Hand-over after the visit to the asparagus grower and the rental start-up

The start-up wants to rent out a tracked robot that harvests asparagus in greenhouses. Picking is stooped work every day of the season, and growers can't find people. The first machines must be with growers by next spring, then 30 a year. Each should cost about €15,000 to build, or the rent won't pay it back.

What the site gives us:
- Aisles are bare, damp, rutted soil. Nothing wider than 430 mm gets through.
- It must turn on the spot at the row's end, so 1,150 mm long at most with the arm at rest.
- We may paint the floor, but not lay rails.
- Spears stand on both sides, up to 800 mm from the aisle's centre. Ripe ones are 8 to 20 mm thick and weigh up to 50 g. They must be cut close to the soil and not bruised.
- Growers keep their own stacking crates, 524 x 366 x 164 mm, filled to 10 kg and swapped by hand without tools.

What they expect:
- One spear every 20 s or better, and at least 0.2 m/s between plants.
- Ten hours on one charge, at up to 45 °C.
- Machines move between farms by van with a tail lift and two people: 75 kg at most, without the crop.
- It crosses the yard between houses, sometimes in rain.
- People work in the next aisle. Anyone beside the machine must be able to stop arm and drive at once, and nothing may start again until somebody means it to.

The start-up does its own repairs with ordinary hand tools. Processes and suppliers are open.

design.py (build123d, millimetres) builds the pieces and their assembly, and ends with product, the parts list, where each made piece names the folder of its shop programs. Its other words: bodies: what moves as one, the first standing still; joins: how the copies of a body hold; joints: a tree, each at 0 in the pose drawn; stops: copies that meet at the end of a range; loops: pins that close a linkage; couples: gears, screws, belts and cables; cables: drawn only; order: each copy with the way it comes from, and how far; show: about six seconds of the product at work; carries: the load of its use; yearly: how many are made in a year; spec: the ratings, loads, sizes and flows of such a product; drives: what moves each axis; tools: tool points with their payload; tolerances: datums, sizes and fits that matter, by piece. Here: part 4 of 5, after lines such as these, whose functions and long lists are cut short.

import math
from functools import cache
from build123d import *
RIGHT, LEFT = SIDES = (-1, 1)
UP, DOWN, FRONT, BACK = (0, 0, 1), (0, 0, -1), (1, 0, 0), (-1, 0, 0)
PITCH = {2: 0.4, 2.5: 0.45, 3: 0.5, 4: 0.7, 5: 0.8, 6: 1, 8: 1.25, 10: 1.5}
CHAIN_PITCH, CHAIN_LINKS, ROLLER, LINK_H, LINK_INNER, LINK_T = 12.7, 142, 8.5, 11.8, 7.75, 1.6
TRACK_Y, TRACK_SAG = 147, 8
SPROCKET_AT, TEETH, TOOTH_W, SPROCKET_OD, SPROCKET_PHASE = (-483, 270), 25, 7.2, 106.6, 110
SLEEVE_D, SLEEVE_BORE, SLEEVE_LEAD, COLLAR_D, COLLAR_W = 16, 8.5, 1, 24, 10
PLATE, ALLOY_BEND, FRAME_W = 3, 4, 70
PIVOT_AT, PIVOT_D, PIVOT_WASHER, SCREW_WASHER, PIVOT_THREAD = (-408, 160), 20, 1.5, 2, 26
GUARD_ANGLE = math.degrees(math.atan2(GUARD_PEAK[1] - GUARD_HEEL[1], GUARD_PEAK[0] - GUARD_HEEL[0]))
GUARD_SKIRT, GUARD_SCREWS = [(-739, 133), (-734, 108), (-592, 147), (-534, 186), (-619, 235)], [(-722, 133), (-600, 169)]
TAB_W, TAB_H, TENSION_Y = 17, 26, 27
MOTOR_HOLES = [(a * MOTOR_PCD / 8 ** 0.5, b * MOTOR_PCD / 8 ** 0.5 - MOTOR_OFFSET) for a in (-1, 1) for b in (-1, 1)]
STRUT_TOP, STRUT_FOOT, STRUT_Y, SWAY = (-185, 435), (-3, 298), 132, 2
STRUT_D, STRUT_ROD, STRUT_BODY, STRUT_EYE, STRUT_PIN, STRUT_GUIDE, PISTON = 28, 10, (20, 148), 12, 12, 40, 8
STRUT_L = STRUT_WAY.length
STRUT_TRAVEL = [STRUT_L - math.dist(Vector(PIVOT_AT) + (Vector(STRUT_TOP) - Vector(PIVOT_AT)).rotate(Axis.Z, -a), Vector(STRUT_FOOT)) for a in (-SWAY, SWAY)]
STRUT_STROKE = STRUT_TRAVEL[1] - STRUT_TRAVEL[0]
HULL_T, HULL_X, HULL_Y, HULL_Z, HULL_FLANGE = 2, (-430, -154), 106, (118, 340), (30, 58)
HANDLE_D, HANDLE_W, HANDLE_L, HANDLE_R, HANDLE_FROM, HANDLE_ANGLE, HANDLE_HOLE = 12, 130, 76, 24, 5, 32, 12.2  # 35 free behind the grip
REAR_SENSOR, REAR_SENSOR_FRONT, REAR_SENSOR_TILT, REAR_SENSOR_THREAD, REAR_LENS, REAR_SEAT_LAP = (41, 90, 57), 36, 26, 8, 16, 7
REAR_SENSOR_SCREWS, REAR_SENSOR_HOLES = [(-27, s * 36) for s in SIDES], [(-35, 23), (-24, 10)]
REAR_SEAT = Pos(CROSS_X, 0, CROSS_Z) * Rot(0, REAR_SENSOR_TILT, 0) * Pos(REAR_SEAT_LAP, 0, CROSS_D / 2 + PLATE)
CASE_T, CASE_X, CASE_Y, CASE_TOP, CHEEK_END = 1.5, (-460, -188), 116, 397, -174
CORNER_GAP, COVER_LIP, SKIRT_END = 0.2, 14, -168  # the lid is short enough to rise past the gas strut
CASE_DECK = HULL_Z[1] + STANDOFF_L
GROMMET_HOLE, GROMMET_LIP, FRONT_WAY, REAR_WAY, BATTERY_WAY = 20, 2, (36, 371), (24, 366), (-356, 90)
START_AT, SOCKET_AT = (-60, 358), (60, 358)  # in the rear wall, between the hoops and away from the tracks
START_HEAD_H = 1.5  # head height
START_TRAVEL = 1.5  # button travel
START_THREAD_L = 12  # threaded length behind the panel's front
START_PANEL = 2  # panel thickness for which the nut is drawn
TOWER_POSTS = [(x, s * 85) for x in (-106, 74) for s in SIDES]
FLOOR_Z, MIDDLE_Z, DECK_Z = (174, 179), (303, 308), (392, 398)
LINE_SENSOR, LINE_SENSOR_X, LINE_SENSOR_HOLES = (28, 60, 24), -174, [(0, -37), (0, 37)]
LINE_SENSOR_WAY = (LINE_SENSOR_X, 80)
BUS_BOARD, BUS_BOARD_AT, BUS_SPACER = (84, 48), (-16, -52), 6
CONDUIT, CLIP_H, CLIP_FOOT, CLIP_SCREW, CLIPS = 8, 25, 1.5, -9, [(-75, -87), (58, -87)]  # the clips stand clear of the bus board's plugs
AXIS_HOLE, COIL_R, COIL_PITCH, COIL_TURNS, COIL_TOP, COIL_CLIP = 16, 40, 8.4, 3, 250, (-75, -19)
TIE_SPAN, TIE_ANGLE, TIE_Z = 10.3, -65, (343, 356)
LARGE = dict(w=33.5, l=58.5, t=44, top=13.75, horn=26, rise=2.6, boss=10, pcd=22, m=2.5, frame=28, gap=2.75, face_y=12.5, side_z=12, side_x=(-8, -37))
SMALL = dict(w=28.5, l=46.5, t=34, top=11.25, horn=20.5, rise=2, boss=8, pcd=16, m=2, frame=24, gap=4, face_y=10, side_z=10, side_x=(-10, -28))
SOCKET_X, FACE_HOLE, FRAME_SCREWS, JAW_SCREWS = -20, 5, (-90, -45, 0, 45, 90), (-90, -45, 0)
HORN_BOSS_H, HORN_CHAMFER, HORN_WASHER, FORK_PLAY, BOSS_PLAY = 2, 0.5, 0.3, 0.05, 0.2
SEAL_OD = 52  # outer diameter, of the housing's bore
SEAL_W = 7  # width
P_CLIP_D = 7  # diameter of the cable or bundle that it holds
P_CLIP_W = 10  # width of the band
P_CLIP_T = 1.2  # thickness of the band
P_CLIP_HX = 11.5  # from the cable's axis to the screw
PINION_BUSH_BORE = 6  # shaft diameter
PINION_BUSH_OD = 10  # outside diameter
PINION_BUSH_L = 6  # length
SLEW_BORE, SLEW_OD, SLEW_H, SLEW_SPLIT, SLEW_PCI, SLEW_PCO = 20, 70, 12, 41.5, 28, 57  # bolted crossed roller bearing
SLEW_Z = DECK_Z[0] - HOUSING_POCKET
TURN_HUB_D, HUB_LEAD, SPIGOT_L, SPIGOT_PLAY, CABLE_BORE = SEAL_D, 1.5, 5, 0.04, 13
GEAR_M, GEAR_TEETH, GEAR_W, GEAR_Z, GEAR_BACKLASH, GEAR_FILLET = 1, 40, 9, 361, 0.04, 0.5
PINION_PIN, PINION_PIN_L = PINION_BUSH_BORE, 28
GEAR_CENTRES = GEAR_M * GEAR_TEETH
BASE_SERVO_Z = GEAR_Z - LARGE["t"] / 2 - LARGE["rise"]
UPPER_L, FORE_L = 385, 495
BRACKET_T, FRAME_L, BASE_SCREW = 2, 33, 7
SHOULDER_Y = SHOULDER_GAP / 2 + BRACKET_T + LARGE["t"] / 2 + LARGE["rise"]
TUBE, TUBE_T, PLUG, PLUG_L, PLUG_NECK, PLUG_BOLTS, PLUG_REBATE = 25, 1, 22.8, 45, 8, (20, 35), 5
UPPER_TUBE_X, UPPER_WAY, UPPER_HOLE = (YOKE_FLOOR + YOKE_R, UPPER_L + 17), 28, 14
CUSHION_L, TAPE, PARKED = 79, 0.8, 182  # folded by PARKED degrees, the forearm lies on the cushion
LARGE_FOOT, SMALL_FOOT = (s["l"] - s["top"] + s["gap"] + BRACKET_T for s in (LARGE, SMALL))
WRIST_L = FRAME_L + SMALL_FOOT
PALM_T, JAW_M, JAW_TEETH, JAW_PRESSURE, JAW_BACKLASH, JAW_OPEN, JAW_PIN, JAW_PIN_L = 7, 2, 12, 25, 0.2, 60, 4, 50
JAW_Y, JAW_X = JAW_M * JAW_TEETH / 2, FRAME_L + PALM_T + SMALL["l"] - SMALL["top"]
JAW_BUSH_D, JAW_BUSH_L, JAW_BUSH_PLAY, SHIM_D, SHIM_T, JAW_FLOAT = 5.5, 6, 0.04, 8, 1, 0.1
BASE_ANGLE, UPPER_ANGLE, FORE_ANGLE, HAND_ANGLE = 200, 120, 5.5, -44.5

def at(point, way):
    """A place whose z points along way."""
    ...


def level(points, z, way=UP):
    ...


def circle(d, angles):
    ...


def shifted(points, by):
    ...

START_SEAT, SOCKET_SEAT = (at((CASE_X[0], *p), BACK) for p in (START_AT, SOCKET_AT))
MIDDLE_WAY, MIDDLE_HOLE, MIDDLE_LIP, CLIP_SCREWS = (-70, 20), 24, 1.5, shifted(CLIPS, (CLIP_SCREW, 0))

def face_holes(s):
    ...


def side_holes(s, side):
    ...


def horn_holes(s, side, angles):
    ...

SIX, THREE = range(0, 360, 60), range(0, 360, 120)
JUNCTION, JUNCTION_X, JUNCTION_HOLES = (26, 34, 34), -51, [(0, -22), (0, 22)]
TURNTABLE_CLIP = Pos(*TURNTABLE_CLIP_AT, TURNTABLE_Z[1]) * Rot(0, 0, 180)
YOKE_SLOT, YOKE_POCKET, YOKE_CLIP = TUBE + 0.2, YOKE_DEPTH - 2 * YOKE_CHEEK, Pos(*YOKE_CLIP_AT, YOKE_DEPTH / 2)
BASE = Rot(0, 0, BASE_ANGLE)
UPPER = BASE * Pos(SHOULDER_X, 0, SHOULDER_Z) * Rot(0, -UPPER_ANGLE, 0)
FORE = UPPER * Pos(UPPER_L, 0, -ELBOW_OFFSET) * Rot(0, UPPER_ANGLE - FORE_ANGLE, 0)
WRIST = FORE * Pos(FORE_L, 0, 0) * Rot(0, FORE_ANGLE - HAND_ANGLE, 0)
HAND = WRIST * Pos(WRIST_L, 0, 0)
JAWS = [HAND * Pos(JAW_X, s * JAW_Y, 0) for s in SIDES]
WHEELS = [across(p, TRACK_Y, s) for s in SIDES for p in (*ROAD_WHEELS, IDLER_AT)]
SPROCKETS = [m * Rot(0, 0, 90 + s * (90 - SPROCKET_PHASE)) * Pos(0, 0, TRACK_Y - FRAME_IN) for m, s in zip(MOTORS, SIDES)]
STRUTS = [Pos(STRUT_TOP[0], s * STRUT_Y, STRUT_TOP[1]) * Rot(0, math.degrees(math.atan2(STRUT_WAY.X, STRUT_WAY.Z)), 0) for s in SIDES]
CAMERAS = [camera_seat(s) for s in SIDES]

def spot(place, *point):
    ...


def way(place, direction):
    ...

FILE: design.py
def made(count, material, finish, **more):
    return count, {"material": material, "finish": finish, **more}


def bought(count, name, finish=None, material=None, grams=None, **more):
    given = {"bought": name, "finish": finish, "material": material, "grams": grams, **more}
    return count, {key: value for key, value in given.items() if value}


def grommet(count, hole, wall, grams, lip=GROMMET_LIP, blind=False):
    # The leads pierce a blind grommet's skin, which closes round them and is left out
    name = f"rubber cable grommet{', blind' * blind}, hole {hole}, bore {hole - 5}, flanges {hole + 2 * lip:g} and {hole + 1.5 * lip:g}, for {wall} mm sheet"
    return bought(count, name, "black rubber", "rubber", grams, flexible=True)


def threads(places, d, depth, pitch=None, male=False):
    return [{"male": male, "d": d, "pitch": pitch or PITCH[d], "from": spot(p), "to": spot(p, 0, 0, -depth)} for p in places]


def case_threads(s):
    return threads(face_holes(s) + side_holes(s, LEFT) + side_holes(s, RIGHT), 2.5, 5)


def horn_threads(s):
    return threads([p for side in SIDES for p in horn_holes(s, side, range(0, 360, 45))], s["m"], s["rise"])


STEEL, ALLOY, SHEET_ALLOY, SECTION, STAINLESS = "mild steel S235", "aluminium 6061-T6", "aluminium 5052-H32", "aluminium 6063-T6", "stainless steel 304"
BLACK, BRIGHT, BLACK_ALLOY, DARK, BARE, PLASTIC = "#1d1e20 paint", "aluminium", "black anodised", "blackened steel", "stainless steel", "black plastic"
GEARMOTOR = "flat brushless gear motor 24 V 100 W, 90 mm gearhead 50:1, with built-in encoder and slim 0.5 N m brake, 106 long"
STRUT = f"oil-damped gas spring with eyes 10/28 and inner coil spring, length {STRUT_L - STRUT_TRAVEL[0]:.0f}, stroke {STRUT_STROKE:.0f}, 30 N extended, 85 N compressed"
STOP_BUTTON = "emergency stop mushroom switch, hole 22, head 40, 2 NC 24 V 3 A, turn to release"
SLEWING = "bolted crossed roller bearing 20 x 70 x 12, static 8.35 kN"
DEPTH_CAMERA = "infrared stereo depth camera 90 x 25 x 25, USB 3, 5 V 3.5 W"
LARGE_SERVO = "RS-485 bus servo 12 V, 10.6 N m stall at 4.4 A, gears 272:1, with absolute encoder"
SMALL_SERVO = "RS-485 bus servo 12 V, 4.1 N m stall at 2.3 A, gears 353:1, with absolute encoder"
STARTER = "panel push button 12 mm, momentary, flush, 2 A"
SWITCH, CHARGER = "toggle switch 24 V DC 30 A with M12 bush", "charging socket 2 poles 29 V 10 A with M12 bush and a break contact that the plug opens"
WASHER_SCREW = "socket cap screw M2 x {} with captive washer (SEMS), stainless A2"
PANEL_THREAD = threads([Pos(0, 0, 10 - CASE_T)], 12, 10, 0.75, True)

# Each piece with its count. Every screw and plain nut is fitted with medium thread lock, or with a nylon patch where it touches plastics.
PIECES = {
    "Right side plate": made(1, STEEL, BLACK),
    "Left side plate": made(1, STEEL, BLACK),
    "Inner plate": made(2, STEEL, BLACK),
    "Motor rib": made(2, STEEL, BLACK),
    "Bridge": made(2, STEEL, BLACK),
    "Bridge leg": made(4, STEEL, BLACK),
    "Strut lug": made(4, STEEL, BLACK),
    "Tensioner tab": made(4, STEEL, BLACK),
    "Guard cheek": made(4, STEEL, BLACK),
    "Guard top": made(2, STEEL, BLACK),
    "Guard nut": bought(8, "CLINCH M5"),
    "Guard screw": bought(8, "ISO7380 M5x8", DARK),
    "Wheel hub": made(12, ALLOY, BRIGHT),
    "Wheel tyre": made(12, "acetal (POM)", PLASTIC),
    # The bearings are sealed, 6001-2RS; balls and seals are left out
    "Wheel bearing outer ring": bought(24, "BEARING 6001"),
    "Wheel bearing inner ring": bought(24, "BEARING 6001"),
    "Wheel circlip": bought(12, "bore circlip DIN 472 28 x 1.2, groove 29.4 x 1.3", DARK, "spring steel", 1.8, flexible=True),
    "Axle sleeve": made(20, STAINLESS, BARE),
    "Idler sleeve": made(4, STAINLESS, BARE, threads=threads([at((COLLAR_D / 2, 0, TENSION_Y), FRONT)], 5, (COLLAR_D - SLEEVE_BORE) / 2)),
    "Wheel bolt": bought(12, "ISO4017 M8x80", DARK),
    "Wheel nut": bought(12, "serrated flange nut M8, class 8, zinc plated, DIN 6923", DARK, "steel, class 8", 7.86, threads=threads([Pos(0, 0, 8)], 8, 8)),
    "Tensioner screw, thread lock": bought(4, "ISO4017 M5x50", DARK),
    "Tensioner nut": bought(4, "ISO7040 M5", DARK),
    "Track gearmotor": bought(2, GEARMOTOR, "dark grey paint", "aluminium", 2200, threads=threads(level(MOTOR_HOLES, 0), 8, 16)),
    "Track gearmotor shaft": bought(2, GEARMOTOR, "steel", "steel", 200),
    "Gearmotor screw, thread lock": bought(8, "ISO4762 M8x16", DARK),
    "Sprocket key": bought(2, "parallel key DIN6885 A 6 x 6 x 20, steel C45", "steel", "steel C45", 5.3),
    "Sprocket": made(2, "steel C45", "zinc steel"),
    "Sprocket set screw": bought(2, "ISO4026 M6x12"),
    "Track": bought(2, f"crawler chain 08B-1 with vulcanised rubber blocks, {CHAIN_LINKS} pitches, with a riveting link", "#2b2725 plastic", "rubber", 4200),
    "Pivot tube": made(2, STEEL, BLACK),
    "Pivot bush": bought(4, "flanged plain bush 20 x 23 x 16.5, flange 30, plastic", "dark grey plastic", "acetal (POM)", 3),
    "Gas strut tube": bought(2, STRUT, BLACK, STEEL, 240),
    "Gas strut rod": bought(2, STRUT, "chrome", "steel C35", 130),
    "Strut bolt": bought(2, "ISO4762 M8x35", DARK),
    "Strut nut": bought(2, "ISO7040 M8", DARK),
    "Hull floor": made(1, STEEL, BLACK),
    "Hull front": made(1, STEEL, BLACK),
    "Hull side": made(2, STEEL, BLACK),
    "Pivot axle": made(1, STAINLESS, BLACK),
    "Pivot washer": bought(2, "large or penny washer M10, 40 x 1.5, zinc steel", DARK, "mild steel", 13.8),
    "Pivot screw washer": bought(2, "ISO7089 M10", DARK),
    "Pivot screw": bought(2, "low head cap screw DIN 7984 M10 x 25, 8.8", DARK, "steel", 21, threads=threads([Pos()], 10, 25, male=True)),
    "Post": made(2, STEEL, BLACK),
    "Post cap": bought(4, "ribbed plug for round tube 25 x 1.5", PLASTIC, "polyethylene", 2.9),
    "Hoop": made(2, STEEL, BLACK),
    "Cross tube": made(1, STEEL, BLACK),
    "Rear cross tube": made(1, STEEL, BLACK),
    "Handle": made(1, STEEL, BLACK),
    "Sensor seat": made(1, STEEL, BLACK),
    "Strut boss": made(2, STEEL, BLACK),
    "Rail bush": made(4, STEEL, BLACK),
    "Strut washer": bought(2, "large or penny washer ISO7093 M6, 18 x 1.6, zinc steel", DARK, "mild steel", 2.8),
    "Strut screw": bought(2, "ISO4762 M6x12", DARK),
    "Shelf": made(1, STEEL, BLACK),
    "Shelf nut": bought(4, "CLINCH M5"),
    "Hull nut": bought(9, "CLINCH M4"),
    "Hull grommet": grommet(1, GROMMET_HOLE, HULL_T, 1.8, blind=True),
    "Hatch nut": bought(4, "CLINCH M5"),
    "Battery hatch": made(1, STEEL, BLACK),
    "Hatch screw": bought(4, "ISO7380 M5x8", DARK),
    "Battery rod nut": bought(2, "CLINCH M5"),
    "Battery": bought(1, "LiFePO4 battery 25.6 V 30 Ah with protection board (BMS), thermistor, 30 A fuse and keyed 60 A socket", PLASTIC, "ABS", 6400),
    "Battery rod": bought(2, "ROD M5x195"),
    "Battery clamp": made(1, STEEL, BLACK),
    "Battery nut": bought(2, "ISO4032 M5"),
    "Case": made(1, STEEL, BLACK),
    "Stop bracket": made(2, STEEL, BLACK),
    "Case standoff": bought(12, "STANDOFF M3x8"),
    "Cover nut": bought(4, "CLINCH M4"),
    "Grommet": grommet(5, GROMMET_HOLE, CASE_T, 1.7, blind=True),
    "Power board": made(1, "FR4", "green"),
    "Computer": bought(1, "fanless GPU computer 12 V 15 W with USB 3, CAN, RS-485, digital inputs and a fan outlet", "dark grey paint", "aluminium", 520),
    "Motor driver": bought(2, "brushless motor driver 24 V 10 A with CAN, encoder input and brake output", PLASTIC, "aluminium", 110),
    "Electronics screw": bought(12, "ISO4762 M3x6"),
    "Main switch": bought(1, SWITCH, "chrome", "PA6", 30, threads=PANEL_THREAD),
    "Charging socket": bought(1, CHARGER, "chrome", "zinc", 18, threads=PANEL_THREAD),
    "Socket cap": bought(1, "rubber dust cap for a 10 mm socket", "black rubber", "rubber", 0.6),
    "Start button body": bought(1, STARTER, BARE, STAINLESS, 5, threads=threads([Pos()], 12, START_THREAD_L, 0.75, True)),
    "Start button": bought(1, STARTER, BARE, STAINLESS, 0.8),
    "Start button nut": bought(1, STARTER, "nickel", "nickel brass", 1.1, threads=threads([Pos(0, 0, -START_PANEL)], 12, 3, 0.75)),
    "Panel nut": bought(2, "panel nut M12 x 0.75, 15 across flats", "chrome", "brass", 2, threads=threads([Pos(0, 0, 3)], 12, 3, 0.75)),
    "Fan": bought(1, "axial fan 40 x 40 x 20, 12 V 1.2 W, 15 m3/h", PLASTIC, "PBT-GF30", 27),
    "Fan filter": bought(1, "guard with washable dust filter for a 40 mm fan", PLASTIC, "ABS", 3),
    "Fan screw": bought(4, "ISO7380 M3x30", BARE),
    "Fan nut": bought(4, "ISO4032 M3", BARE),
    "Case screw, thread lock": bought(4, "ISO4762 M4x8"),
    "Cover": made(1, STEEL, BLACK),
    "Cover screw": bought(4, "ISO7380 M4x8", BARE),
    "Emergency stop body": bought(2, STOP_BUTTON, PLASTIC, "PA6", 14, threads=threads([Pos(0, 0, -0.5)], 22, 12.5, 1.5, True)),
    "Emergency stop button": bought(2, STOP_BUTTON, "#d8202a plastic", "PA6", 14),
    "Emergency stop nut": bought(2, STOP_BUTTON, PLASTIC, "PA6", 4, threads=threads([Pos(0, 0, -PLATE)], 22, 6, 1.5)),
    "Emergency stop contacts": bought(2, STOP_BUTTON, PLASTIC, "PA6", 28),
    "Bottom plate": made(1, ALLOY, BRIGHT),
    "Middle plate": made(1, ALLOY, BRIGHT),
    "Top plate": made(1, ALLOY, BRIGHT),
    "Lower post": made(4, STAINLESS, BARE),
    "Upper post": made(4, STAINLESS, BARE),
    "Post stud": bought(4, "ROD M5x25"),
    "Post screw": bought(8, "ISO4762 M5x16", BARE),
    "Shelf screw": bought(4, "ISO4762 M5x10", BARE),
    "Apron": made(1, "rubber EPDM", "black rubber"),
    "Apron strip": made(1, STEEL, BLACK),
    "Apron screw": bought(3, "ISO7380 M4x10", DARK),
    "Line sensor": bought(1, "line sensor camera with two lamps, USB, 5 V 2 W", PLASTIC, "ABS", 70),
    "Line sensor screw, nylon patch": bought(2, "ISO4762 M4x8"),
    "Rear line sensor": bought(1, "line sensor camera in a splash-proof aluminium housing, USB, 5 V 2 W", BRIGHT, "aluminium", 130,
                               threads=threads(level(REAR_SENSOR_SCREWS, 0, DOWN), 4, REAR_SENSOR_THREAD)),
    "Rear sensor screw": bought(2, "ISO4762 M4x10", BARE),
    "Converter": bought(2, "potted DC-DC converter 24 V to 12 V 30 A", BRIGHT, "aluminium", 280),
    "Converter screw, thread lock": bought(4, "ISO7380 M4x8", BARE),
    "Board spacer": bought(4, "brass board pillar M3, 6 high, with a 6 mm stud", "brass", "brass", 1.4,
                           threads=threads([Pos(0, 0, -0.75)], 3, 5.25, male=True) + threads([Pos(0, 0, BUS_SPACER)], 3, 5)),
    "Bus board": made(1, "FR4", "green"),
    "Shield": made(1, STAINLESS, BARE),
    "Radio": bought(1, "LTE and Wi-Fi radio module, USB, 5 V 2 W", PLASTIC, "ABS", 40),
    "Tower grommet": grommet(1, MIDDLE_HOLE, MIDDLE_Z[1] - MIDDLE_Z[0], 3, MIDDLE_LIP),
    "Axis grommet": grommet(1, AXIS_HOLE, MIDDLE_Z[1] - MIDDLE_Z[0], 1.7),
    "Cable clip": bought(3, f"stand-off cable clip for {CONDUIT} mm, {CLIP_H} high, nylon", PLASTIC, "PA6", 1),
    "Coil clip screw, nylon patch": bought(1, "ISO4762 M3x6", BARE),
    "Cable tie": bought(2, "cable tie 2.5 x 100, nylon, 80 N", "white plastic", "PA6", 0.2, flexible=True),
    "Middle plate screw": bought(10, "ISO4762 M3x6", BARE),
    "Camera post": made(2, SHEET_ALLOY, BRIGHT),
    "Camera bar": made(1, SHEET_ALLOY, BRIGHT),
    "Camera post screw": bought(4, "ISO4762 M4x12", BARE),
    "Camera bar screw": bought(4, "ISO4762 M3x8", BARE),
    "Depth camera": bought(2, DEPTH_CAMERA, BRIGHT, "aluminium", 66, threads=threads([at((0, 0, 0), DOWN)], 6.35, 8, 1.27)),
    "Camera window": bought(2, DEPTH_CAMERA, PLASTIC, "glass", 4),
    # The plug belongs to the lead that is sold with the camera, and pulls out of it
    "Camera plug": bought(2, DEPTH_CAMERA, PLASTIC, "PVC", 2),
    "Camera screw": bought(2, "tripod screw 1/4-20 UNC x 9.5", BARE, STAINLESS, 4, threads=threads([Pos()], 6.35, 9.5, 1.27, True)),
    "Right rail": made(1, SECTION, BRIGHT),
    "Left rail": made(1, SECTION, BRIGHT),
    "Rail bolt": bought(4, "ISO7380 M5x30", BARE),
    "Rail nut": bought(10, "ISO4032 M5", BARE),
    "Rail tie": made(1, ALLOY, BRIGHT),
    "Tray screw, thread lock": bought(8, "ISO7380 M5x12", BARE),
    "Tray side": made(2, SECTION, "#d3d5d6 paint"),
    "Tray end": made(2, SECTION, "#d3d5d6 paint"),
    "Tray bar": made(1, ALLOY, "#d3d5d6 paint"),
    "Tray bracket": made(2, SECTION, BRIGHT),
    "Corner guard": made(4, "PA12", "white plastic"),
    "Crate": bought(1, "stacking harvest crate 524 x 366 x 164 with lattice sides", "#62c3dd plastic", "PP", 1100),
    "Rim pad": made(1, "foam", "#1c1c1e plastic"),
    "Pad clip": bought(2, "stainless spring edge clip for a 16 mm rim, 40 wide, 0.5 thick", BARE, "stainless spring steel 301", 13, flexible=True),
    "Bearing housing": made(1, ALLOY, BRIGHT),
    "Pinion pin": bought(1, f"ISO2338 {PINION_PIN}x{PINION_PIN_L}"),
    "Base seal": bought(1, f"rotary shaft seal {TURN_HUB_D} x {SEAL_OD} x {SEAL_W}, type AS, nbr", "black rubber", "rubber", 17.9),
    "Gear guard": made(1, "PA12", PLASTIC),
    "Gear guard screw, nylon patch": bought(2, "ISO4762 M3x8", BARE),
    "Housing screw": bought(4, "ISO4762 M4x12", BARE),
    "Slewing bearing outer ring": bought(1, SLEWING, "ground steel", "bearing steel", 205),
    "Slewing bearing inner ring": bought(1, SLEWING, "ground steel", "bearing steel", 85, threads=threads(level(circle(SLEW_PCI, SIX), SLEW_H), 3, SLEW_H)),
    "Slewing bearing screw": bought(6, "ISO4762 M3x14"),
    "Base gear": made(1, "steel C45", DARK),
    "Base pinion": made(1, "steel C45", DARK),
    "Pinion bush": bought(1, f"plain bush {PINION_BUSH_BORE} x {PINION_BUSH_OD} x {PINION_BUSH_L}, plastic", "dark grey plastic", "filled PA6 with solid lubricant", 0.4),
    "Pinion screw": bought(8, "ISO4762 M2.5x8"),
    "Servo hanger": made(1, SHEET_ALLOY, BLACK_ALLOY),
    "Hanger screw": bought(2, "ISO4762 M4x8", BARE),
    "Turntable hub": made(1, ALLOY, BRIGHT),
    "Turntable": made(1, ALLOY, BRIGHT),
    "Cable sleeve": made(1, "acetal (POM)", PLASTIC),
    "Hub screw": bought(9, "ISO4762 M3x20"),
    "Servo angle": made(1, SECTION, BRIGHT),
    "Rear servo angle": made(1, SECTION, BRIGHT),
    "Servo angle screw": bought(4, "ISO4762 M4x8", BARE),
    "Bus junction": bought(1, "servo bus hub 12 V, three circuits of 12 A, with keyed RS-485 sockets", PLASTIC, "ABS", 25),
    "Junction screw": bought(2, "ISO4762 M3x6", BARE),
    "Large servo": bought(4, LARGE_SERVO, "#18181a plastic", "aluminium", 145, threads=case_threads(LARGE)),
    "Large servo horn": bought(4, LARGE_SERVO, BRIGHT, "aluminium", 20, threads=horn_threads(LARGE)),
    "Small servo": bought(3, SMALL_SERVO, "#18181a plastic", "aluminium", 72, threads=case_threads(SMALL)),
    "Small servo horn": bought(3, SMALL_SERVO, BRIGHT, "aluminium", 10, threads=horn_threads(SMALL)),
    "Large hinge frame": made(3, SHEET_ALLOY, BLACK_ALLOY),
    "Small hinge frame": made(2, SHEET_ALLOY, BLACK_ALLOY),
    # The horns take screws only as deep as they are thick; the captive washers keep the tips 0.3 off the servo's case.
    "Large horn screw": bought(30, "ISO4762 M2.5x4", BARE),
    "Small horn screw": bought(20, WASHER_SCREW.format(4), BARE, STAINLESS, 0.25, threads=threads([Pos()], 2, 4 - HORN_WASHER, male=True)),
    "Large servo foot": made(1, SHEET_ALLOY, BLACK_ALLOY),
    "Small servo foot": made(2, SHEET_ALLOY, BLACK_ALLOY),
    "Servo screw": bought(24, "ISO4762 M2.5x6", BARE),
    "Yoke": made(1, ALLOY, BRIGHT),
    "Yoke screw": bought(4, "ISO4762 M4x12", BARE),
    "Upper arm tube": made(1, SECTION, BRIGHT),
    "Yoke bolt": bought(4, "ISO7380 M4x35", BARE),
    "Cushion": made(1, "foam", PLASTIC),
    "Upper arm wrap": bought(1, "adhesive rubber tape 25 x 0.8, wound", "#1c1c1e plastic", "rubber", 10),
    "Shoulder plug": made(1, ALLOY, BRIGHT),
    "Elbow grommet": grommet(1, UPPER_HOLE, TUBE_T, 0.6),
    "Elbow nut plate": made(1, ALLOY, BRIGHT),
    "Elbow screw": bought(2, "ISO7380 M4x10", DARK),
    "Forearm tube": made(1, SECTION, BRIGHT),
    "Forearm plug": made(2, ALLOY, BLACK_ALLOY),
    "Forearm bolt": bought(4, "ISO7380 M4x30", DARK),
    "Forearm wrap": bought(2, "adhesive rubber tape 25 x 0.8, wound", "#1c1c1e plastic", "rubber", 4),
    "Plug screw": bought(4, "ISO7380 M4x10", DARK),
    "Wrist screw": bought(4, "ISO7380 M4x8", DARK),
    "Arm nut": bought(14, "ISO4032 M4", BARE),

    "Cord clip": bought(2, f"nylon P-clip {P_CLIP_D} mm, {P_CLIP_W} wide, M4, black", PLASTIC, "PA6", 0.7, flexible=True),
    "Cord clip washer": bought(2, "ISO7089 M4", BARE),
    "Cord clip screw, nylon patch": bought(2, "ISO7380 M4x10", BARE),
    "Palm": made(1, "PA12", PLASTIC),
    "Palm insert": bought(2, "INSERT M4x6"),
    "Palm screw": bought(4, "ISO4762 M2.5x8", DARK),
    "Hand wrap": bought(1, "adhesive rubber tape 25 x 0.8, wound", "#1c1c1e plastic", "rubber", 4),
    # Each is a pack of rings 0.1 to 1 thick, drawn as one
    "Jaw shim": bought(2, f"shim ring {JAW_PIN} x {SHIM_D} x {SHIM_T}, stainless, DIN 988", BARE, STAINLESS, 0.3),
    "Right jaw": made(1, "PA12", "white plastic"),
    "Left jaw": made(1, "PA12", "white plastic"),
    "Jaw bush": bought(2, f"plain bush {JAW_PIN} x {JAW_BUSH_D} x {JAW_BUSH_L}, plastic", "dark grey plastic", "acetal (POM)", 0.1),
    "Jaw pin": bought(1, f"ISO2338 {JAW_PIN}x{JAW_PIN_L}"),
    "Jaw screw": bought(6, WASHER_SCREW.format(8), BARE, STAINLESS, 0.35, threads=threads([Pos()], 2, 8 - HORN_WASHER, male=True)),
    # Soft polyurethane sponge, 0.03 MPa at half its thickness: a 20 mm spear takes 0.4 N m of the servo's torque, and leaves the rest for the cut
    "Jaw pad": made(4, "foam", "#27395c plastic"),
    "Blade": made(2, "stainless steel 420", BARE),
    "Blade screw": bought(4, "TAPPING 2.2x6.5"),
}


def pick(name, *numbers):
    return [f"{name}-{k}" for k in numbers]


def span(name, first, last):
    return pick(name, *range(first, last + 1))


def every(*names):
    return [copy for name in names for copy in span(name, 1, PIECES[name][0])]


def between(first, last):
    """All copies of the pieces from first to last in the list."""
    names = list(PIECES)
    return every(*names[names.index(first):names.index(last) + 1])


HANDS = {RIGHT: "right", LEFT: "left"}
NUMBER = {RIGHT: 1, LEFT: 2}
WHEEL_NAMES = [f"{HANDS[s]} {name}" for s in SIDES for name in (*(f"road wheel {k + 1}" for k in range(5)), "idler")]

SIDE_PLATES = {RIGHT: "Right side plate-1", LEFT: "Left side plate-1"}


def on_side(side, *names):
    """The copies of each piece that belong to that side: the right's come first."""
    halves = [PIECES[name][0] // 2 for name in names]
    return [copy for name, half in zip(names, halves) for copy in span(name, 1 + half * (side == LEFT), half * NUMBER[side])]


FRAME_PIECES = ["Inner plate", "Motor rib", "Bridge", "Bridge leg", "Strut lug", "Tensioner tab", "Guard cheek", "Guard top", "Guard nut", "Guard screw", "Wheel bearing inner ring", "Axle sleeve",
                "Idler sleeve", "Wheel bolt", "Wheel nut", "Tensioner screw, thread lock", "Tensioner nut", "Track gearmotor", "Gearmotor screw, thread lock", "Track", "Pivot tube",
                "Pivot bush", "Strut bolt", "Strut nut"]
BODIES = {
    **{f"{HANDS[s]} track frame": [SIDE_PLATES[s], *on_side(s, *FRAME_PIECES)] for s in SIDES},
    **{f"{HANDS[s]} sprocket": [f"{name}-{k}" for name in ("Track gearmotor shaft", "Sprocket key", "Sprocket", "Sprocket set screw")] for s, k in NUMBER.items()},
    **{name: [f"Wheel hub-{k}", f"Wheel tyre-{k}", f"Wheel circlip-{k}", *pick("Wheel bearing outer ring", 2 * k - 1, 2 * k)] for k, name in enumerate(WHEEL_NAMES, 1)},
    **{f"{HANDS[s]} strut {part}": [f"Gas strut {part}-{k}"] for s, k in NUMBER.items() for part in ("tube", "rod")},
    "hull": between("Hull floor", "Start button body") + between("Start button nut", "Slewing bearing outer ring") + every("Slewing bearing screw", "Servo hanger", "Hanger screw")
            + ["Large servo-1", *span("Servo screw", 1, 4)],
    "start button": every("Start button"),
    "base pinion": ["Large servo horn-1", *every("Base pinion", "Pinion bush", "Pinion screw")],
    "turntable": every("Slewing bearing inner ring", "Base gear") + between("Turntable hub", "Junction screw") + pick("Large servo", 2, 3) + span("Servo screw", 5, 12)
                 + ["Cord clip-1", "Cord clip washer-1", "Cord clip screw, nylon patch-1"],
    "upper arm": [*pick("Large servo horn", 2, 3), *pick("Large hinge frame", 1, 2), *span("Large horn screw", 1, 20), *between("Yoke", "Elbow screw"), *span("Arm nut", 1, 8),
                  "Large servo foot-1", "Large servo-4", *span("Servo screw", 13, 16), "Cord clip-2", "Cord clip washer-2", "Cord clip screw, nylon patch-2"],
    "forearm": ["Large servo horn-4", "Large hinge frame-3", *span("Large horn screw", 21, 30), *between("Forearm tube", "Plug screw"), *span("Arm nut", 9, 12),
                "Small servo foot-1", "Small servo-1", *span("Servo screw", 17, 20)],
    "wrist": ["Small servo horn-1", "Small hinge frame-1", *span("Small horn screw", 1, 10), *pick("Wrist screw", 1, 2), *pick("Arm nut", 13, 14),
              "Small servo foot-2", "Small servo-2", *span("Servo screw", 21, 24)],
    "hand": ["Small servo horn-2", "Small hinge frame-2", *span("Small horn screw", 11, 20),
             *pick("Wrist screw", 3, 4), *between("Palm", "Jaw shim"), "Small servo-3", "Jaw pin-1"],
    "right jaw": ["Small servo horn-3", *every("Right jaw", "Jaw screw"), *on_side(RIGHT, "Jaw pad", "Blade", "Blade screw")],
    "left jaw": [*every("Left jaw", "Jaw bush"), *on_side(LEFT, "Jaw pad", "Blade", "Blade screw")],
}


def joined(how, copy, *others):
    return [[copy, other, how] for other in others]


def paired(how, copies, others):
    return [[a, b, how] for a, b in zip(copies, others)]


JOINS = [
    *[join for s, k in NUMBER.items() for join in (
        *joined("weld", SIDE_PLATES[s], f"Inner plate-{k}", f"Motor rib-{k}", f"Bridge leg-{2 * k}", f"Pivot tube-{k}", f"Tensioner tab-{2 * k}"),
        *joined("weld", f"Inner plate-{k}", f"Motor rib-{k}", f"Bridge leg-{2 * k - 1}", f"Pivot tube-{k}", f"Tensioner tab-{2 * k - 1}"),
        *joined("press", f"Pivot tube-{k}", *on_side(s, "Pivot bush")),
        *paired("press", on_side(s, "Axle sleeve", "Idler sleeve"), on_side(s, "Wheel bearing inner ring")),
        *joined("glue", f"{HANDS[s].capitalize()} jaw-1", *on_side(s, "Jaw pad")),
        *joined("weld", f"Bridge-{k}", *on_side(s, "Bridge leg", "Strut lug")),
        *joined("weld", f"Guard top-{k}", *pick("Guard cheek", 2 * k - 1, 2 * k)),
        *joined("weld", f"Hull side-{k}", "Hull floor-1", "Hull front-1", "Pivot axle-1"),
        *joined("weld", f"Hoop-{k}", f"Post-{k}", "Hull floor-1", "Cross tube-1", "Rear cross tube-1", f"Strut boss-{k}", *pick("Rail bush", 2 * k - 1, 2 * k)),
        *joined("weld", f"Tray side-{k}", *every("Tray end", "Tray bar")))],
    *joined("weld", "Hull front-1", "Hull floor-1", "Shelf-1", *every("Post")),
    *joined("weld", "Rear cross tube-1", "Handle-1", "Sensor seat-1"),
    *paired("weld", every("Hoop"), every("Stop bracket")),
    # Clinch nuts and standoffs are swaged into the sheet, the tyres shrunk on, and the palm's inserts set with heat; all stand as pressed
    *paired("press", every("Guard nut"), [plate for plate in (SIDE_PLATES[RIGHT], *every("Inner plate"), SIDE_PLATES[LEFT]) for _ in GUARD_SCREWS]),
    *paired("press", every("Wheel tyre"), every("Wheel hub")),
    *paired("snap", every("Wheel circlip"), every("Wheel hub")),
    *paired("press", every("Wheel bearing outer ring"), [hub for hub in every("Wheel hub") for _ in SIDES]),
    *paired("press", every("Post cap"), 2 * every("Post")),
    *joined("press", "Charging socket-1", "Socket cap-1"),
    *joined("press", "Hull floor-1", *pick("Hull nut", 1, 2, 5, 6), *every("Hatch nut")),
    *joined("press", "Battery hatch-1", *every("Battery rod nut")),
    *joined("press", "Shelf-1", *every("Shelf nut")),
    *joined("press", "Hull front-1", *pick("Hull nut", 3, 4, 7, 8, 9)),
    *joined("snap", "Case-1", *every("Grommet")),
    *paired("snap", every("Hull grommet", "Tower grommet", "Axis grommet", "Elbow grommet"), every("Hull floor", "Middle plate", "Middle plate", "Upper arm tube")),
    *joined("tie", "Upper post-4", *every("Cable tie")),
    *joined("press", "Case-1", *every("Case standoff"), *on_side(RIGHT, "Cover nut")),
    *joined("press", "Cover-1", *on_side(LEFT, "Cover nut")),
    *paired("glue", every("Corner guard"), pick("Tray side", 1, 2, 1, 2)),
    *joined("glue", "Rim pad-1", *every("Pad clip")),
    *joined("snap", "Crate-1", *every("Pad clip")),
    *paired("press", every("Pinion pin", "Pinion bush", "Base seal"), every("Bearing housing", "Base pinion", "Top plate")),
    *joined("rests", "Crate-1", *every("Tray side")),
    # The wraps are self-adhesive tape in several turns, each drawn as one sleeve
    *joined("glue", "Upper arm tube-1", "Cushion-1", "Upper arm wrap-1"),
    *joined("glue", "Forearm tube-1", *every("Forearm wrap")),
    *joined("press", "Palm-1", *every("Palm insert")),
    *joined("glue", "Palm-1", "Jaw pin-1", "Hand wrap-1"),
    *joined("press", "Left jaw-1", *every("Jaw bush")),
]

ACROSS = (0, 1, 0)


def hinge(name, on, moves, place, axis=ACROSS, **more):
    return {"name": name, "type": "hinge", "on": on, "moves": moves, "at": spot(place), "axis": way(place, axis), **more}


FOLD, WRIST_BEND = UPPER_ANGLE - FORE_ANGLE, FORE_ANGLE - HAND_ANGLE
JOINTS = [
    *[hinge(f"{HANDS[s]} track", f"{HANDS[s]} track frame", f"{HANDS[s]} sprocket", Pos(SPROCKET_AT[0], s * TRACK_Y, SPROCKET_AT[1])) for s in SIDES],
    *[hinge(name, f"{name.split()[0]} track frame", name, Pos(place.position)) for name, place in zip(WHEEL_NAMES, WHEELS)],
    hinge("suspension", "right track frame", "hull", Pos(PIVOT_AT[0], -TRACK_Y, PIVOT_AT[1]), range=[-SWAY, SWAY]),
    hinge("left suspension", "hull", "left track frame", Pos(PIVOT_AT[0], TRACK_Y, PIVOT_AT[1]), range=[-SWAY, SWAY]),
    *[hinge(f"{HANDS[s]} strut swing", "hull", f"{HANDS[s]} strut tube", place) for s, place in zip(SIDES, STRUTS)],
    *[{"name": f"{HANDS[s]} strut", "type": "slide", "on": f"{HANDS[s]} strut tube", "moves": f"{HANDS[s]} strut rod", "at": spot(place, 0, 0, STRUT_BODY[1]), "axis": way(place, DOWN),
       "range": STRUT_TRAVEL} for s, place in zip(SIDES, STRUTS)],
    {"name": "start", "type": "slide", "on": "hull", "moves": "start button", "at": spot(START_SEAT, 0, 0, START_HEAD_H), "axis": list(FRONT), "range": [0, START_TRAVEL]},
    # The arm's ranges are limits set in the controller, which within them keeps the arm off cameras, crate and tracks
    hinge("base", "hull", "turntable", Pos(0, 0, SLEW_Z + SLEW_H / 2), UP, range=[-BASE_ANGLE, 360 - BASE_ANGLE]),
    hinge("base pinion", "hull", "base pinion", Pos(GEAR_CENTRES, 0, GEAR_Z), UP),
    hinge("shoulder", "turntable", "upper arm", UPPER, range=[UPPER_ANGLE - 180, UPPER_ANGLE]),
    hinge("elbow", "upper arm", "forearm", FORE, range=[-FOLD, PARKED - FOLD]),
    hinge("wrist pitch", "forearm", "wrist", WRIST, range=[-110 - WRIST_BEND, 110 - WRIST_BEND]),
    hinge("wrist yaw", "wrist", "hand", HAND, UP, range=[-90, 90]),
    hinge("grip", "hand", "right jaw", JAWS[0], DOWN, range=[0, JAW_OPEN]),
    hinge("left jaw", "hand", "left jaw", JAWS[1], DOWN, range=[-JAW_OPEN, 0]),
]


def drive(joint, kind, k, rated, peak, speed):
    return {"joint": joint, "by": [f"{kind} servo-{k}", f"{kind} servo horn-{k}"], "rated": rated, "peak": peak, "speed": speed}


DRIVES = [
    *[{"joint": f"{HANDS[s]} track", "by": [f"Track gearmotor-{k}", f"Track gearmotor shaft-{k}"], "rated": 15, "peak": 25, "speed": 300, "brake": True} for s, k in NUMBER.items()],
    drive("base", "Large", 1, 3.5, 10, 90),
    drive("shoulder", "Large", 2, 7, 21, 60),  # the sum of servos 2 and 3, of which only one is named
    drive("elbow", "Large", 4, 3.5, 10.6, 90),
    drive("wrist pitch", "Small", 1, 1.4, 4.1, 120),
    drive("wrist yaw", "Small", 2, 1.4, 4.1, 120),
    drive("grip", "Small", 3, 1.4, 4.1, 60),
]


def cable(d, finish, *runs):
    """A run is a body, a place and the corners that the cable rounds on it; between two runs it hangs free."""
    through = []
    for body, place, *corners in runs:
        points = [Vector(spot(place, *c)) for c in corners]
        legs = [b - a for a, b in zip(points, points[1:])]
        room = [leg.length * (0.95 if k in (0, len(legs) - 1) else 0.49) for k, leg in enumerate(legs)]
        stops = [(points[0], legs[0])]
        for k, (a, b) in enumerate(zip(legs, legs[1:])):
            lead = min(room[k], room[k + 1], 10 * d * math.tan(math.radians(a.get_angle(b)) / 2))
            stops += [(points[k + 1] - a.normalized() * lead, a), (points[k + 1] + b.normalized() * lead, b)]
        through += [[body, list(point), list(leg.normalized())] for point, leg in (*stops, (points[-1], legs[-1]))]
    return {"d": d, "finish": finish, "through": through}


def fixed(d, finish, *corners):
    return cable(d, finish, ("hull", Pos(), *corners))


def bundle(d, *runs):
    """The four single wires of a servo's lead, which fan out; each corner comes with its step from one wire to the next."""
    steps = [k - 1.5 for k in range(4)]
    corners = lambda run, k: [tuple(Vector(corner) + Vector(by) * k) for corner, by in run]
    return [cable(d, CORD, *[(body, place, *corners(run, k)) for body, place, *run in runs]) for k in steps]


RED, CORD, GREY = "red rubber", "black rubber", "grey rubber"
TIED, CLIP_Z, COIL_CLIP_Z = shifted(circle(2 * TIE_SPAN, [TIE_ANGLE]), TOWER_POSTS[3])[0], MIDDLE_Z[1] + CLIP_H, FLOOR_Z[1] + CLIP_H
WIRE, ARM_CORD, WIRE_PITCH = 1.6, 3.6, 2.2
REBATE, FORE_NECK, ELBOW_WAY = PLUG / 2 - PLUG_REBATE + ARM_CORD / 2 + 0.1, (FRAME_L + 2, FORE_L - SMALL_FOOT - 2), UPPER_L - UPPER_WAY + 2
# The leads at the pitch servo lie low and turn back toward the forearm, so that the wrist's frame passes over them at both ends of its range
PITCH_CORD_X, PITCH_CORD_Y, PITCH_CORD_Z = FORE_NECK[1] - 24, -26, 22
BOARD_Z, BUS_Z = CASE_DECK + 6, MIDDLE_Z[1] + BUS_SPACER + 5
BATTERY_LEAD_Y, SENSOR_LEAD_Y, CHARGER_LEAD_Y = (BATTERY_WAY[1] + y for y in (1, -4.5, -18))
ALONG_X, ALONG_Y, ALONG_Z = (WIRE_PITCH, 0, 0), (0, WIRE_PITCH, 0), (0, 0, WIRE_PITCH)
COIL = [(*circle(COIL_R * 8 ** 0.5, [-45 - 90 * k])[0], COIL_TOP - COIL_PITCH * k / 4) for k in range(4 * COIL_TURNS, -1, -1)]
TURNTABLE_LOOP, YOKE_LOOP = (spot(clip, -P_CLIP_HX, 0, P_CLIP_T + P_CLIP_D / 2) for clip in (TURNTABLE_CLIP, YOKE_CLIP))


def over_shoulder(side, *onward):
    """One of the two cords from the junction up the upper arm. Between its clips it stands out in a loop beside the shoulder's axis."""
    (x0, y0, z0), (x1, y1, z1), off = TURNTABLE_LOOP, YOKE_LOOP, side * ARM_CORD / 2
    return [("turntable", BASE, (x0 - off, JUNCTION[1] / 2, z0), (x0 - off, 72, z0), (11, 86 + 4 * side, z0), (16 + 2 * side, 86 + side, 440)),
            ("upper arm", UPPER, (27 + 2 * side, 68 - 2 * side, 14), (x1 + off, 52, z1), (x1 + off, 0, z1), (x1 + off, 0, off - 2.6), (90, 0, off - 2.6), (120, -2 * side, off), (150, -2 * side, 0), *onward)]


# Supply rails
#   25.6 V 30 A, 4 mm2: battery (BMS and fuse, keyed socket) - main switch - power board. With the switch on, the charging socket feeds this rail through a
#       7.5 A fuse and a diode on the board, so that its pins are never live.
#   25.6 V 2 A: the coils of the latch K3, the relays K1 and K2 and the brake relay K4. One NC contact of each stop button lies in their supply; the others,
#       and the charging socket's break contact, lie in their return. Only the start button sets the latch, which precharges the drives.
#   25.6 V 29 A, behind K1 and K2 in series, cut at once by either stop button or by a plug in the charging socket: a 10 A fuse and a 2-core lead to each track
#       driver (8 A peak), and a 15 A fuse and a 2-core lead to the left converter (13 A). A 12-core lead goes from each driver to its motor, encoder and
#       brake, which closes without current.
#   25.6 V 3 A, not cut by the stop buttons: a 3 A fuse and a 2-core lead to the right converter.
#   12 V 30 A, left converter - bus board, with a blade fuse for each branch (stall current, wire): base 5 A (4.4 A, 0.75 mm2); shoulder pair 10 A (8.8 A,
#       1 mm2, then 0.5 mm2 to each servo); elbow 5 A (4.4 A, 0.75 mm2); pitch, yaw and grip 7.5 A (6.9 A, 0.75 mm2, then 0.5 mm2). The last three pass the
#       coil and the hollow base axis to the junction. The wrist's wires are spliced at each plug, so that a socket carries only its own servo. Each servo
#       holds its driver and encoder; the RS-485 pair runs in the same leads, from the computer through the bus board.
#       Without current K4 closes this rail through 1 ohm, by a 2-core lead to the bus board, so that the servos' motors brake the arm.
#       The leads are made up with their keyed plugs, which are left out
#   12 V 2 A, right converter - computer, which feeds the fan. Its USB ports (5 V) feed both cameras, both line sensors and the radio; CAN goes to each track
#       driver; three inputs read the latch and the rail behind each relay.
CABLES = [
    # The battery's two leads hang in loops, long enough to lower it out of the hull and unplug it.
    fixed(4, RED, (-359.5, 40, 301), (-359.5, 40, 326), (-320, BATTERY_LEAD_Y, 326), (-320, BATTERY_LEAD_Y, 205), (-352.5, BATTERY_LEAD_Y, 205), (-352.5, BATTERY_LEAD_Y, 374),
          (-250, 97, 374), (-236, 103, 367), (-222, 103, 367)),
    fixed(4, RED, (-222, 103, 358), (-280.8, 103, BOARD_Z), (-280.8, 80, BOARD_Z)),
    fixed(4, CORD, (-366.5, 40, 301), (-366.5, 40, 326), (-392, BATTERY_LEAD_Y, 326), (-392, BATTERY_LEAD_Y, 205), (-359.5, BATTERY_LEAD_Y, 205), (-359.5, BATTERY_LEAD_Y, 390),
          (-288, 110, 390), (-288, 110, BOARD_Z), (-288, 80, BOARD_Z)),
    fixed(4, CORD, (-444.5, *SOCKET_AT), (-432, *SOCKET_AT), (-412, CHARGER_LEAD_Y, 380), (-390, CHARGER_LEAD_Y, 384), (-325, CHARGER_LEAD_Y, 384), (-325, 109, 382),
          (-325, 109, BOARD_Z), (-325, 80, BOARD_Z)),
    fixed(2.5, CORD, (-437, *START_AT), (-428, *START_AT), (-428, -70, 382), (-366, -56, 382), (-351, 12, 376), (-351, 12, BOARD_Z), (-339, 12, BOARD_Z)),
    fixed(3.5, CORD, (-486, -80, 385), (-486, -24, 371), (-450, -24, 371), (-432, -14, 383), (-355, 22, 383), (-355, 22, BOARD_Z), (-339, 22, BOARD_Z)),
    fixed(3.5, CORD, (-480, -80, 393), (-480, 80, 393)),  # puts the two stop buttons in series
    fixed(4.5, CORD, (-339, 39.5, BOARD_Z), (-357, 39.5, BOARD_Z), (-357, -24, 365), (-373, -24, 365)),
    fixed(4.5, CORD, (-339, 54.5, BOARD_Z), (-348, 54.5, BOARD_Z), (-363, 48, 365), (-373, 48, 365)),
    *[cable(6, CORD, ("hull", Pos(), (-422, s * 24, 365), (-468, s * 24, 365)), (f"{HANDS[s]} track frame", Pos(), (-492, s * 38, 303), (-490, s * 38, 294))) for s in SIDES],
    fixed(4, CORD, (-221, 67.5, BOARD_Z), (-206, 67.5, BOARD_Z), (-206, 39, 368), (-142, 39, 368), (-142, 30, 188), (-44, 30, 188), (-36, -30, 196), (7, -30, 200)),
    fixed(4.5, CORD, (-221, 38.5, BOARD_Z), (-212, 38.5, BOARD_Z), (-198, 33, 368), (-134, 33, 368), (-134, 38, 200), (7, 38, 200)),
    fixed(4, CORD, (7, -47, 200), (-30, -47, 190), (-138, -47, 190), (-138, -40, 368), (-197, -40, 368), (-212, -27, 356), (-229, -27, 356)),
    *[fixed(WIRE, finish, (-229, -18, z), (-208, -18, z)) for finish, z in ((RED, 356), (CORD, 356 + WIRE_PITCH))],
    fixed(2.5, CORD, (-238, 2, BOARD_Z - 2), (-238, 2, 375), (-238, -11, 375)),
    fixed(4, RED, (7, 52, 208), (-50, 52, 208), (-65, 17.5, 262), (-65, 17.5, 332), (-37, 10, 332), (-37, -12, BUS_Z), (-37, -32, BUS_Z)),
    fixed(4, CORD, (7, 58, 208), (-54, 58, 208), (-65, 22.5, 266), (-65, 22.5, 332), (-29.8, 17, 332), (-29.8, -12, BUS_Z), (-29.8, -32, BUS_Z)),
    fixed(CONDUIT, CORD, (-225, -38, 366), (-202, -33, 371), (-135, -33, 371), (-120, 72, 383), (*TIED, 383), (*TIED, 316), (78, -10, 316), (CLIPS[1][0], -45, CLIP_Z),
          (CLIPS[1][0], -112, CLIP_Z), (7.5, -112, BUS_Z), (7.5, -73, BUS_Z)),
    fixed(3.5, CORD, (-225, -78, 366), (-207, -78, 366), (-204, -39.5, 374.5), (-150, -39.5, 374.5), (-150, -39.5, 465), (-245, -70, 500), (-245, -102, 570), (-205, -102, 570)),
    fixed(3.5, GREY, (-225, -58, 366), (-214, -58, 366), (-214, -26, 391), (-215, 33, 392), (-201, 33, 374), (-150, 33, 374), (-140, -20, 440), (-62, 98, 500), (-62, 102, 570), (-79, 102, 570)),
    fixed(3, CORD, (-229, -24, 374), (-219, -24, 374), (-219, -4, 392), (-219, 39, 392), (-204, 39, 374), (-130, 39, 374), (-126, 65, 317), (-8, 65, 317)),
    fixed(3, CORD, (-332, -18, 380), (-346, -18, 380), (-356, 40, 392), (-356, SENSOR_LEAD_Y, 392), (-356, SENSOR_LEAD_Y, 306), (LINE_SENSOR_X, 86, 306),
          (*LINE_SENSOR_WAY, 200), (*LINE_SENSOR_WAY, 102), (LINE_SENSOR_X, 30, 102)),
    fixed(3, CORD, (-332, -40, 382), (-346, -40, 382), (-362, -40, 389), (-433, 24, 389), (-447, 24, 370.5), (-555, 24, 370.5), (-625, 76, 186), (-750, 76, 186), (-760, 76, 250),
          spot(REAR_SEAT, -14, 76, 26), spot(REAR_SEAT, -14, REAR_SENSOR[1] / 2, 26)),
    fixed(3, CORD, (-332, -48, 365), (-372, -48, 365)),
    fixed(3, CORD, (-332, -30, 374), (-346, -30, 374), (-362, 24, 365), (-373, 24, 365)),
    fixed(ARM_CORD, CORD, (-1, -31, BUS_Z), (-1, -16, BUS_Z), (11, -4, BUS_Z), (9, 20, BASE_SERVO_Z), (26, 20, BASE_SERVO_Z)),
    fixed(3, CORD, (-242, 24.5, BOARD_Z + 6), (-242, 24.5, 371), (-205, 30, 371), (-172, 30, 371), (-160, 8, 350), (-118, 8, 345), (-20, -16, 345), (12.75, -17, 345), (12.75, -17, BUS_Z), (12.75, -31, BUS_Z)),
    cable(CONDUIT, CORD,
          ("hull", Pos(), (-26, -73, BUS_Z), (-26, -112, BUS_Z), (CLIPS[0][0], -112, CLIP_Z), (CLIPS[0][0], MIDDLE_WAY[1], CLIP_Z), (CLIPS[0][0], MIDDLE_WAY[1], MIDDLE_Z[1] - 1)),
          ("hull", Pos(), (COIL_CLIP[0], MIDDLE_WAY[1], 290), (COIL_CLIP[0], MIDDLE_WAY[1], COIL_CLIP_Z), (COIL_CLIP[0], -53, COIL_CLIP_Z), (-12, -44, 223), *COIL,
           (50, -3, COIL_TOP), (26, 18, 263), (0, 0, 276), (0, 0, 353)),
          ("turntable", BASE, (1, 0, 400), (1, 0, 425), (-39, 0, 425))),
    *[wire for s in SIDES for wire in bundle(
        WIRE, ("turntable", BASE, ((JUNCTION_X, s * 16, 430), ALONG_X), ((JUNCTION_X, s * 66, 430), (WIRE_PITCH, -2 * s, 0)), ((-62, s * 70, 468), (4, -2 * s, -5)),
               ((-38, s * 70, 468), (-2, -2 * s, -5)), ((-36, s * 62, 432), (-2, 0, 5)), ((-30, s * SHOULDER_Y, 432), (2, s * WIRE_PITCH, 0)),
               ((-16, s * SHOULDER_Y, 435), (0, s * WIRE_PITCH, 0)), ((-5, s * SHOULDER_Y, 443), (0, s * WIRE_PITCH, 0))))],
    cable(ARM_CORD, CORD, *over_shoulder(RIGHT, (ELBOW_WAY, 2, 0), (ELBOW_WAY, 2, -42), (UPPER_L - 14, 2, -42))),
    cable(ARM_CORD, CORD, *over_shoulder(LEFT, (ELBOW_WAY, -2, 0), (ELBOW_WAY, -2, -34), (ELBOW_WAY, -38, -34), (UPPER_L - 4, -38, -34)),
          ("forearm", FORE, (18, -33, 24), (FORE_NECK[0], -24, 24), (FORE_NECK[0], -REBATE, REBATE), (FORE_NECK[1], -REBATE, REBATE), (FORE_NECK[1], PITCH_CORD_Y, PITCH_CORD_Z),
           (PITCH_CORD_X, PITCH_CORD_Y, PITCH_CORD_Z), (PITCH_CORD_X, 0, PITCH_CORD_Z), (FORE_L + SOCKET_X, 0, PITCH_CORD_Z), (FORE_L + SOCKET_X, 0, 10.5))),
    # The wrist's wires stand out in loops, which cross the axes of pitch and yaw.
    *bundle(WIRE, ("forearm", FORE, ((FORE_L + SOCKET_X, 0, -12), ALONG_Y), ((FORE_L + SOCKET_X, 0, -21), (0, WIRE_PITCH, WIRE_PITCH)), ((FORE_L + SOCKET_X - 12, 31, -18), (-3, 1, 1)),
                   ((FORE_L - 7, 44, -3), (-1, 2, 1))),
            ("wrist", WRIST, ((28, 54, 6), (0, 2, 1)), ((WRIST_L + SOCKET_X, 36, 0), (0, 2, 3)), ((WRIST_L + SOCKET_X, 12, 0), ALONG_Z))),
    *bundle(WIRE, ("wrist", WRIST, ((WRIST_L + SOCKET_X, -12, 0), ALONG_Z), ((WRIST_L + SOCKET_X, -28, 0), (0, 2, WIRE_PITCH)), ((WRIST_L + SOCKET_X, -23, 23), (-3, 2, -1)),
                   ((WRIST_L - 6, 1, 39), (0, 3, 0))),
            ("hand", HAND, ((26, -22, 51), (2, 3, -1)), ((JAW_X + SOCKET_X, -44, 16), (0, 2, WIRE_PITCH)), ((JAW_X + SOCKET_X, -44, 0), (0, 2, WIRE_PITCH)), ((JAW_X + SOCKET_X, -24, 0), ALONG_Z))),
]


def step(copies, origin=None, travel=40, **more):
    return {"put": copies, **({"from": list(origin), "travel": travel} if origin else {}), **more}


def aside(name, origin, travel, *steps):
    """A group that is built by itself and then put on."""
    return [{"group": name, "steps": list(steps)}, step([f"@{name}"], origin, travel)]


def nutted(sheet, origin, travel, *nuts):
    """A sheet gets its clinch nuts in the press, before it is welded in; each lot of nuts comes with its way."""
    steps = [step([sheet]), *[step(copies, side, 8) for copies, side in nuts]]
    return aside(f"{sheet[:-2].lower()} {sheet[-1]} with nuts", origin, travel, *steps) if origin else steps


def wheel_steps(k, s):
    out, inward, station = (0, s, 0), (0, -s, 0), (k - 1) % 6
    sleeves = pick("Idler sleeve", k // 3 - 1, k // 3) if station == 5 else pick("Axle sleeve", *(2 * (k - k // 6) - a for a in (1, 0)))
    return [
        *aside(WHEEL_NAMES[k - 1], DOWN, 180,
               step([f"Wheel hub-{k}"]), step([f"Wheel tyre-{k}"], out, 50),
               *[step([f"Wheel bearing outer ring-{n}", f"Wheel bearing inner ring-{n}"], out) for n in (2 * k - 1, 2 * k)],
               step([f"Wheel circlip-{k}"], out, 20),
               step(sleeves[:1], inward), step(sleeves[1:], out)),
        step([f"Wheel bolt-{k}"], inward, 90), step([f"Wheel nut-{k}"], out, 20)]


def track_unit(s):
    k, out, inward, radial = NUMBER[s], (0, s, 0), (0, -s, 0), way(SPROCKETS[NUMBER[s] - 1], FRONT)
    pair = lambda name: on_side(s, name)
    inner_nuts, outer_nuts = (pair("Guard nut")[:2], pair("Guard nut")[2:])[::s]
    return aside(
        f"{HANDS[s]} track unit", out, 240,
        *nutted(SIDE_PLATES[s], None, 0, (outer_nuts, inward)), *nutted(f"Inner plate-{k}", inward, 40, (inner_nuts, out)), step([f"Pivot tube-{k}"], out, 80),
        step([f"Motor rib-{k}", *pair("Bridge leg")], UP, 130), step([f"Bridge-{k}"], UP), step(pair("Strut lug"), UP), step(pair("Tensioner tab"), FRONT),
        step([f"Pivot bush-{2 * k - 1}"], TO_RIGHT, 20), step([f"Pivot bush-{2 * k}"], ACROSS, 20),
        *[one for n in range(6 * k, 6 * k - 6, -1) for one in wheel_steps(n, s)],
        step(pair("Tensioner nut"), FRONT), step(pair("Tensioner screw, thread lock"), FRONT, 60),
        step([f"Track gearmotor-{k}", f"Track gearmotor shaft-{k}"], inward, 60), step(span("Gearmotor screw, thread lock", 4 * k - 3, 4 * k), out, 25),
        step([f"Sprocket key-{k}"], radial, 10), step([f"Sprocket-{k}"], out), step([f"Sprocket set screw-{k}"], radial, 20),
        step([f"Track-{k}"], in_place="opened"),  # and riveted shut
        *aside(f"{HANDS[s]} guard", way(Rot(0, -GUARD_ANGLE, 0), UP), 120, step([f"Guard top-{k}"]), step([f"Guard cheek-{2 * k - 1}"], TO_RIGHT), step([f"Guard cheek-{2 * k}"], ACROSS)),
        step(pick("Guard screw", 4 * k - 3, 4 * k - 2), TO_RIGHT, 15), step(pick("Guard screw", 4 * k - 1, 4 * k), ACROSS, 15))


def from_both_sides(name, travel=40, each=1):
    return [step(span(name, 1, each), TO_RIGHT, travel), step(span(name, each + 1, 2 * each), ACROSS, travel)]


def horn_steps(name, first, frame, each=len(FRAME_SCREWS)):
    return [step(span(name, first + k * each, first + (k + 1) * each - 1), way(frame, side), 8) for k, side in enumerate((DOWN, UP))]


def foot_steps(kind, k, first, servo):
    """A servo goes into its foot and is screwed through both cheeks."""
    return [step([f"{kind} servo-{k}", f"{kind} servo horn-{k}"], way(servo, FRONT), 30),
            step(pick("Servo screw", first, first + 1), way(servo, DOWN), 10), step(pick("Servo screw", first + 2, first + 3), way(servo, UP), 10)]


def jaw_steps(s, origin, *more):
    return aside(f"{HANDS[s]} jaw", way(HAND, origin), 40,
                 step([f"{HANDS[s].capitalize()} jaw-1"]), *more, step(on_side(s, "Jaw pad"), way(HAND, (0, -s, 0)), 20),
                 step(on_side(s, "Blade"), way(HAND, DOWN), 10), step(on_side(s, "Blade screw"), way(HAND, DOWN), 10))


TO_RIGHT = (0, -1, 0)
HULL_STEPS = [
    *nutted("Hull floor-1", None, 0, (pick("Hull nut", 1, 2), DOWN), (pick("Hull nut", 5, 6) + every("Hatch nut"), UP)),
    *nutted("Hull front-1", FRONT, 70, (pick("Hull nut", 3, 4), DOWN), (span("Hull nut", 7, 9), BACK)),
    *from_both_sides("Hull side"), step(["Pivot axle-1"], TO_RIGHT, 300), step(every("Post"), FRONT), *nutted("Shelf-1", FRONT, 40, (every("Shelf nut"), DOWN)),
    *aside("hoops", BACK, 340,
           step(["Hoop-2"]), step(every("Cross tube", "Rear cross tube"), TO_RIGHT), step(["Hoop-1"], TO_RIGHT),
           step(["Handle-1"], way(Rot(0, HANDLE_ANGLE - 90, 0), UP), 20), step(["Sensor seat-1"], way(REAR_SEAT, UP), 20),
           *from_both_sides("Strut boss"), *from_both_sides("Rail bush", each=2), *from_both_sides("Stop bracket")),
    step(["Hull grommet-1"], DOWN, 10), step(pick("Post cap", 1, 2), DOWN, 20), step(pick("Post cap", 3, 4), UP, 20),
    *[one for s, k in NUMBER.items() for one in (
        step([f"Emergency stop body-{k}", f"Emergency stop button-{k}"], (0, s, 0), 20),
        # Down between the hoops, then outward
        *[step([f"Emergency stop {part}-{k}"], path=[[0, -60 * s, 0], [0, 0, 120]]) for part in ("nut", "contacts")])],
    {"group": "case", "steps": [
        step(["Case-1"]), step(every("Case standoff"), DOWN, 15), step(on_side(RIGHT, "Cover nut"), ACROSS, 8),
        step(pick("Grommet", 1, 2), FRONT, 10), step(pick("Grommet", 3, 4), BACK, 10), step(["Grommet-5"], DOWN, 10),
        step(["Main switch-1"], TO_RIGHT, 30), step(["Panel nut-1"], ACROSS, 30),
        step(["Charging socket-1"], FRONT, 30), step(["Panel nut-2", *every("Start button body", "Start button")], BACK, 30), step(["Start button nut-1"], FRONT, 25),
        step(["Socket cap-1"], BACK, 10), step(["Fan-1"], BACK, 10), step(["Fan filter-1"], FRONT, 10), step(every("Fan screw"), FRONT), step(every("Fan nut"), BACK, 6),
        step(every("Power board", "Computer", "Motor driver"), UP, 60), step(every("Electronics screw"), UP, 60)]},
    step(["@case"], path=[[0, 0, 2.5], [0, -260, 0]]), step(every("Case screw, thread lock"), UP, 60),
]
# The cover goes on, and comes off again for the fuses, with tracks and struts in place
COVER_STEPS = [
    {"group": "cover", "steps": nutted("Cover-1", None, 0, (on_side(LEFT, "Cover nut"), ACROSS))},
    step(["@cover"], path=[[0, 0, COVER_LIP - CASE_T + 0.5], [0, -260, 0]]), step(on_side(RIGHT, "Cover screw"), TO_RIGHT, 15), step(on_side(LEFT, "Cover screw"), ACROSS, 15),
]
TOWER_STEPS = [
    step(["Rear line sensor-1"], way(REAR_SEAT, UP), 20), step(every("Rear sensor screw"), way(REAR_SEAT, DOWN), 15),
    step(["Line sensor-1"], DOWN), step(every("Line sensor screw, nylon patch"), DOWN), step(["Apron-1"], FRONT), step(["Apron strip-1"], FRONT), step(every("Apron screw"), FRONT, 15),
    *aside("bottom plate", UP, 300, step(["Bottom plate-1"]), step([*every("Lower post", "Converter"), "Cable clip-3"], UP), step(span("Post screw", 1, 4), DOWN, 20),
           step(every("Converter screw, thread lock", "Coil clip screw, nylon patch"), UP)),
    step(every("Shelf screw"), UP, 20), step(every("Post stud"), UP, 20), step(["Middle plate-1"], UP),
    step(every("Upper post", "Board spacer", "Radio", "Tower grommet", "Axis grommet") + pick("Cable clip", 1, 2), UP, 20),
    step(["Bus board-1"], UP, 20), step(span("Middle plate screw", 1, 4), UP, 20), step(["Shield-1"], UP), step(span("Middle plate screw", 5, 10), UP, 20),
    step(every("Cable tie"), in_place="opened"),
    *aside("deck", UP, 100,
           step(["Top plate-1"]), step(["Base seal-1"], UP, 10),
           *aside("slewing unit", DOWN, 40,
                  step(["Bearing housing-1"]), step(["Pinion pin-1"], UP), step(every("Slewing bearing outer ring", "Slewing bearing inner ring"), UP, 20), step(every("Slewing bearing screw"), UP, 20),
                  step(["Base gear-1"], DOWN, 30), step(span("Hub screw", 1, 3), DOWN, 25), step(["Cable sleeve-1"], UP, 40)),
           step(every("Housing screw"), DOWN, 20),
           *aside("base drive", DOWN, 40,
                  step(["Large servo-1", "Large servo horn-1"]), *aside("pinion", UP, 20, step(["Base pinion-1"]), step(["Pinion bush-1"], UP, 10)), step(every("Pinion screw"), UP, 15),
                  step(["Servo hanger-1"], FRONT, 20), step(span("Servo screw", 1, 4), FRONT, 15)),
           step(every("Hanger screw"), DOWN, 15), step(["Gear guard-1"], BACK, 90), step(every("Gear guard screw, nylon patch"), DOWN, 15),
           step(["Turntable hub-1"], UP, 20), step(["Turntable-1"], UP, 20), step(span("Hub screw", 4, 9), UP, 25)),
    step(span("Post screw", 5, 8), UP, 20), step(every("Camera post"), UP, 20), step(every("Camera post screw"), UP, 15),
    *aside("cameras", UP, 30,
           step(["Camera bar-1"]),
           *[one for k, seat in enumerate(CAMERAS, 1) for one in (
               step([f"Depth camera-{k}", f"Camera window-{k}", f"Camera plug-{k}"], way(seat, UP), 20), step([f"Camera screw-{k}"], way(seat, DOWN), 15))]),
    step(every("Camera bar screw"), UP, 15),
]
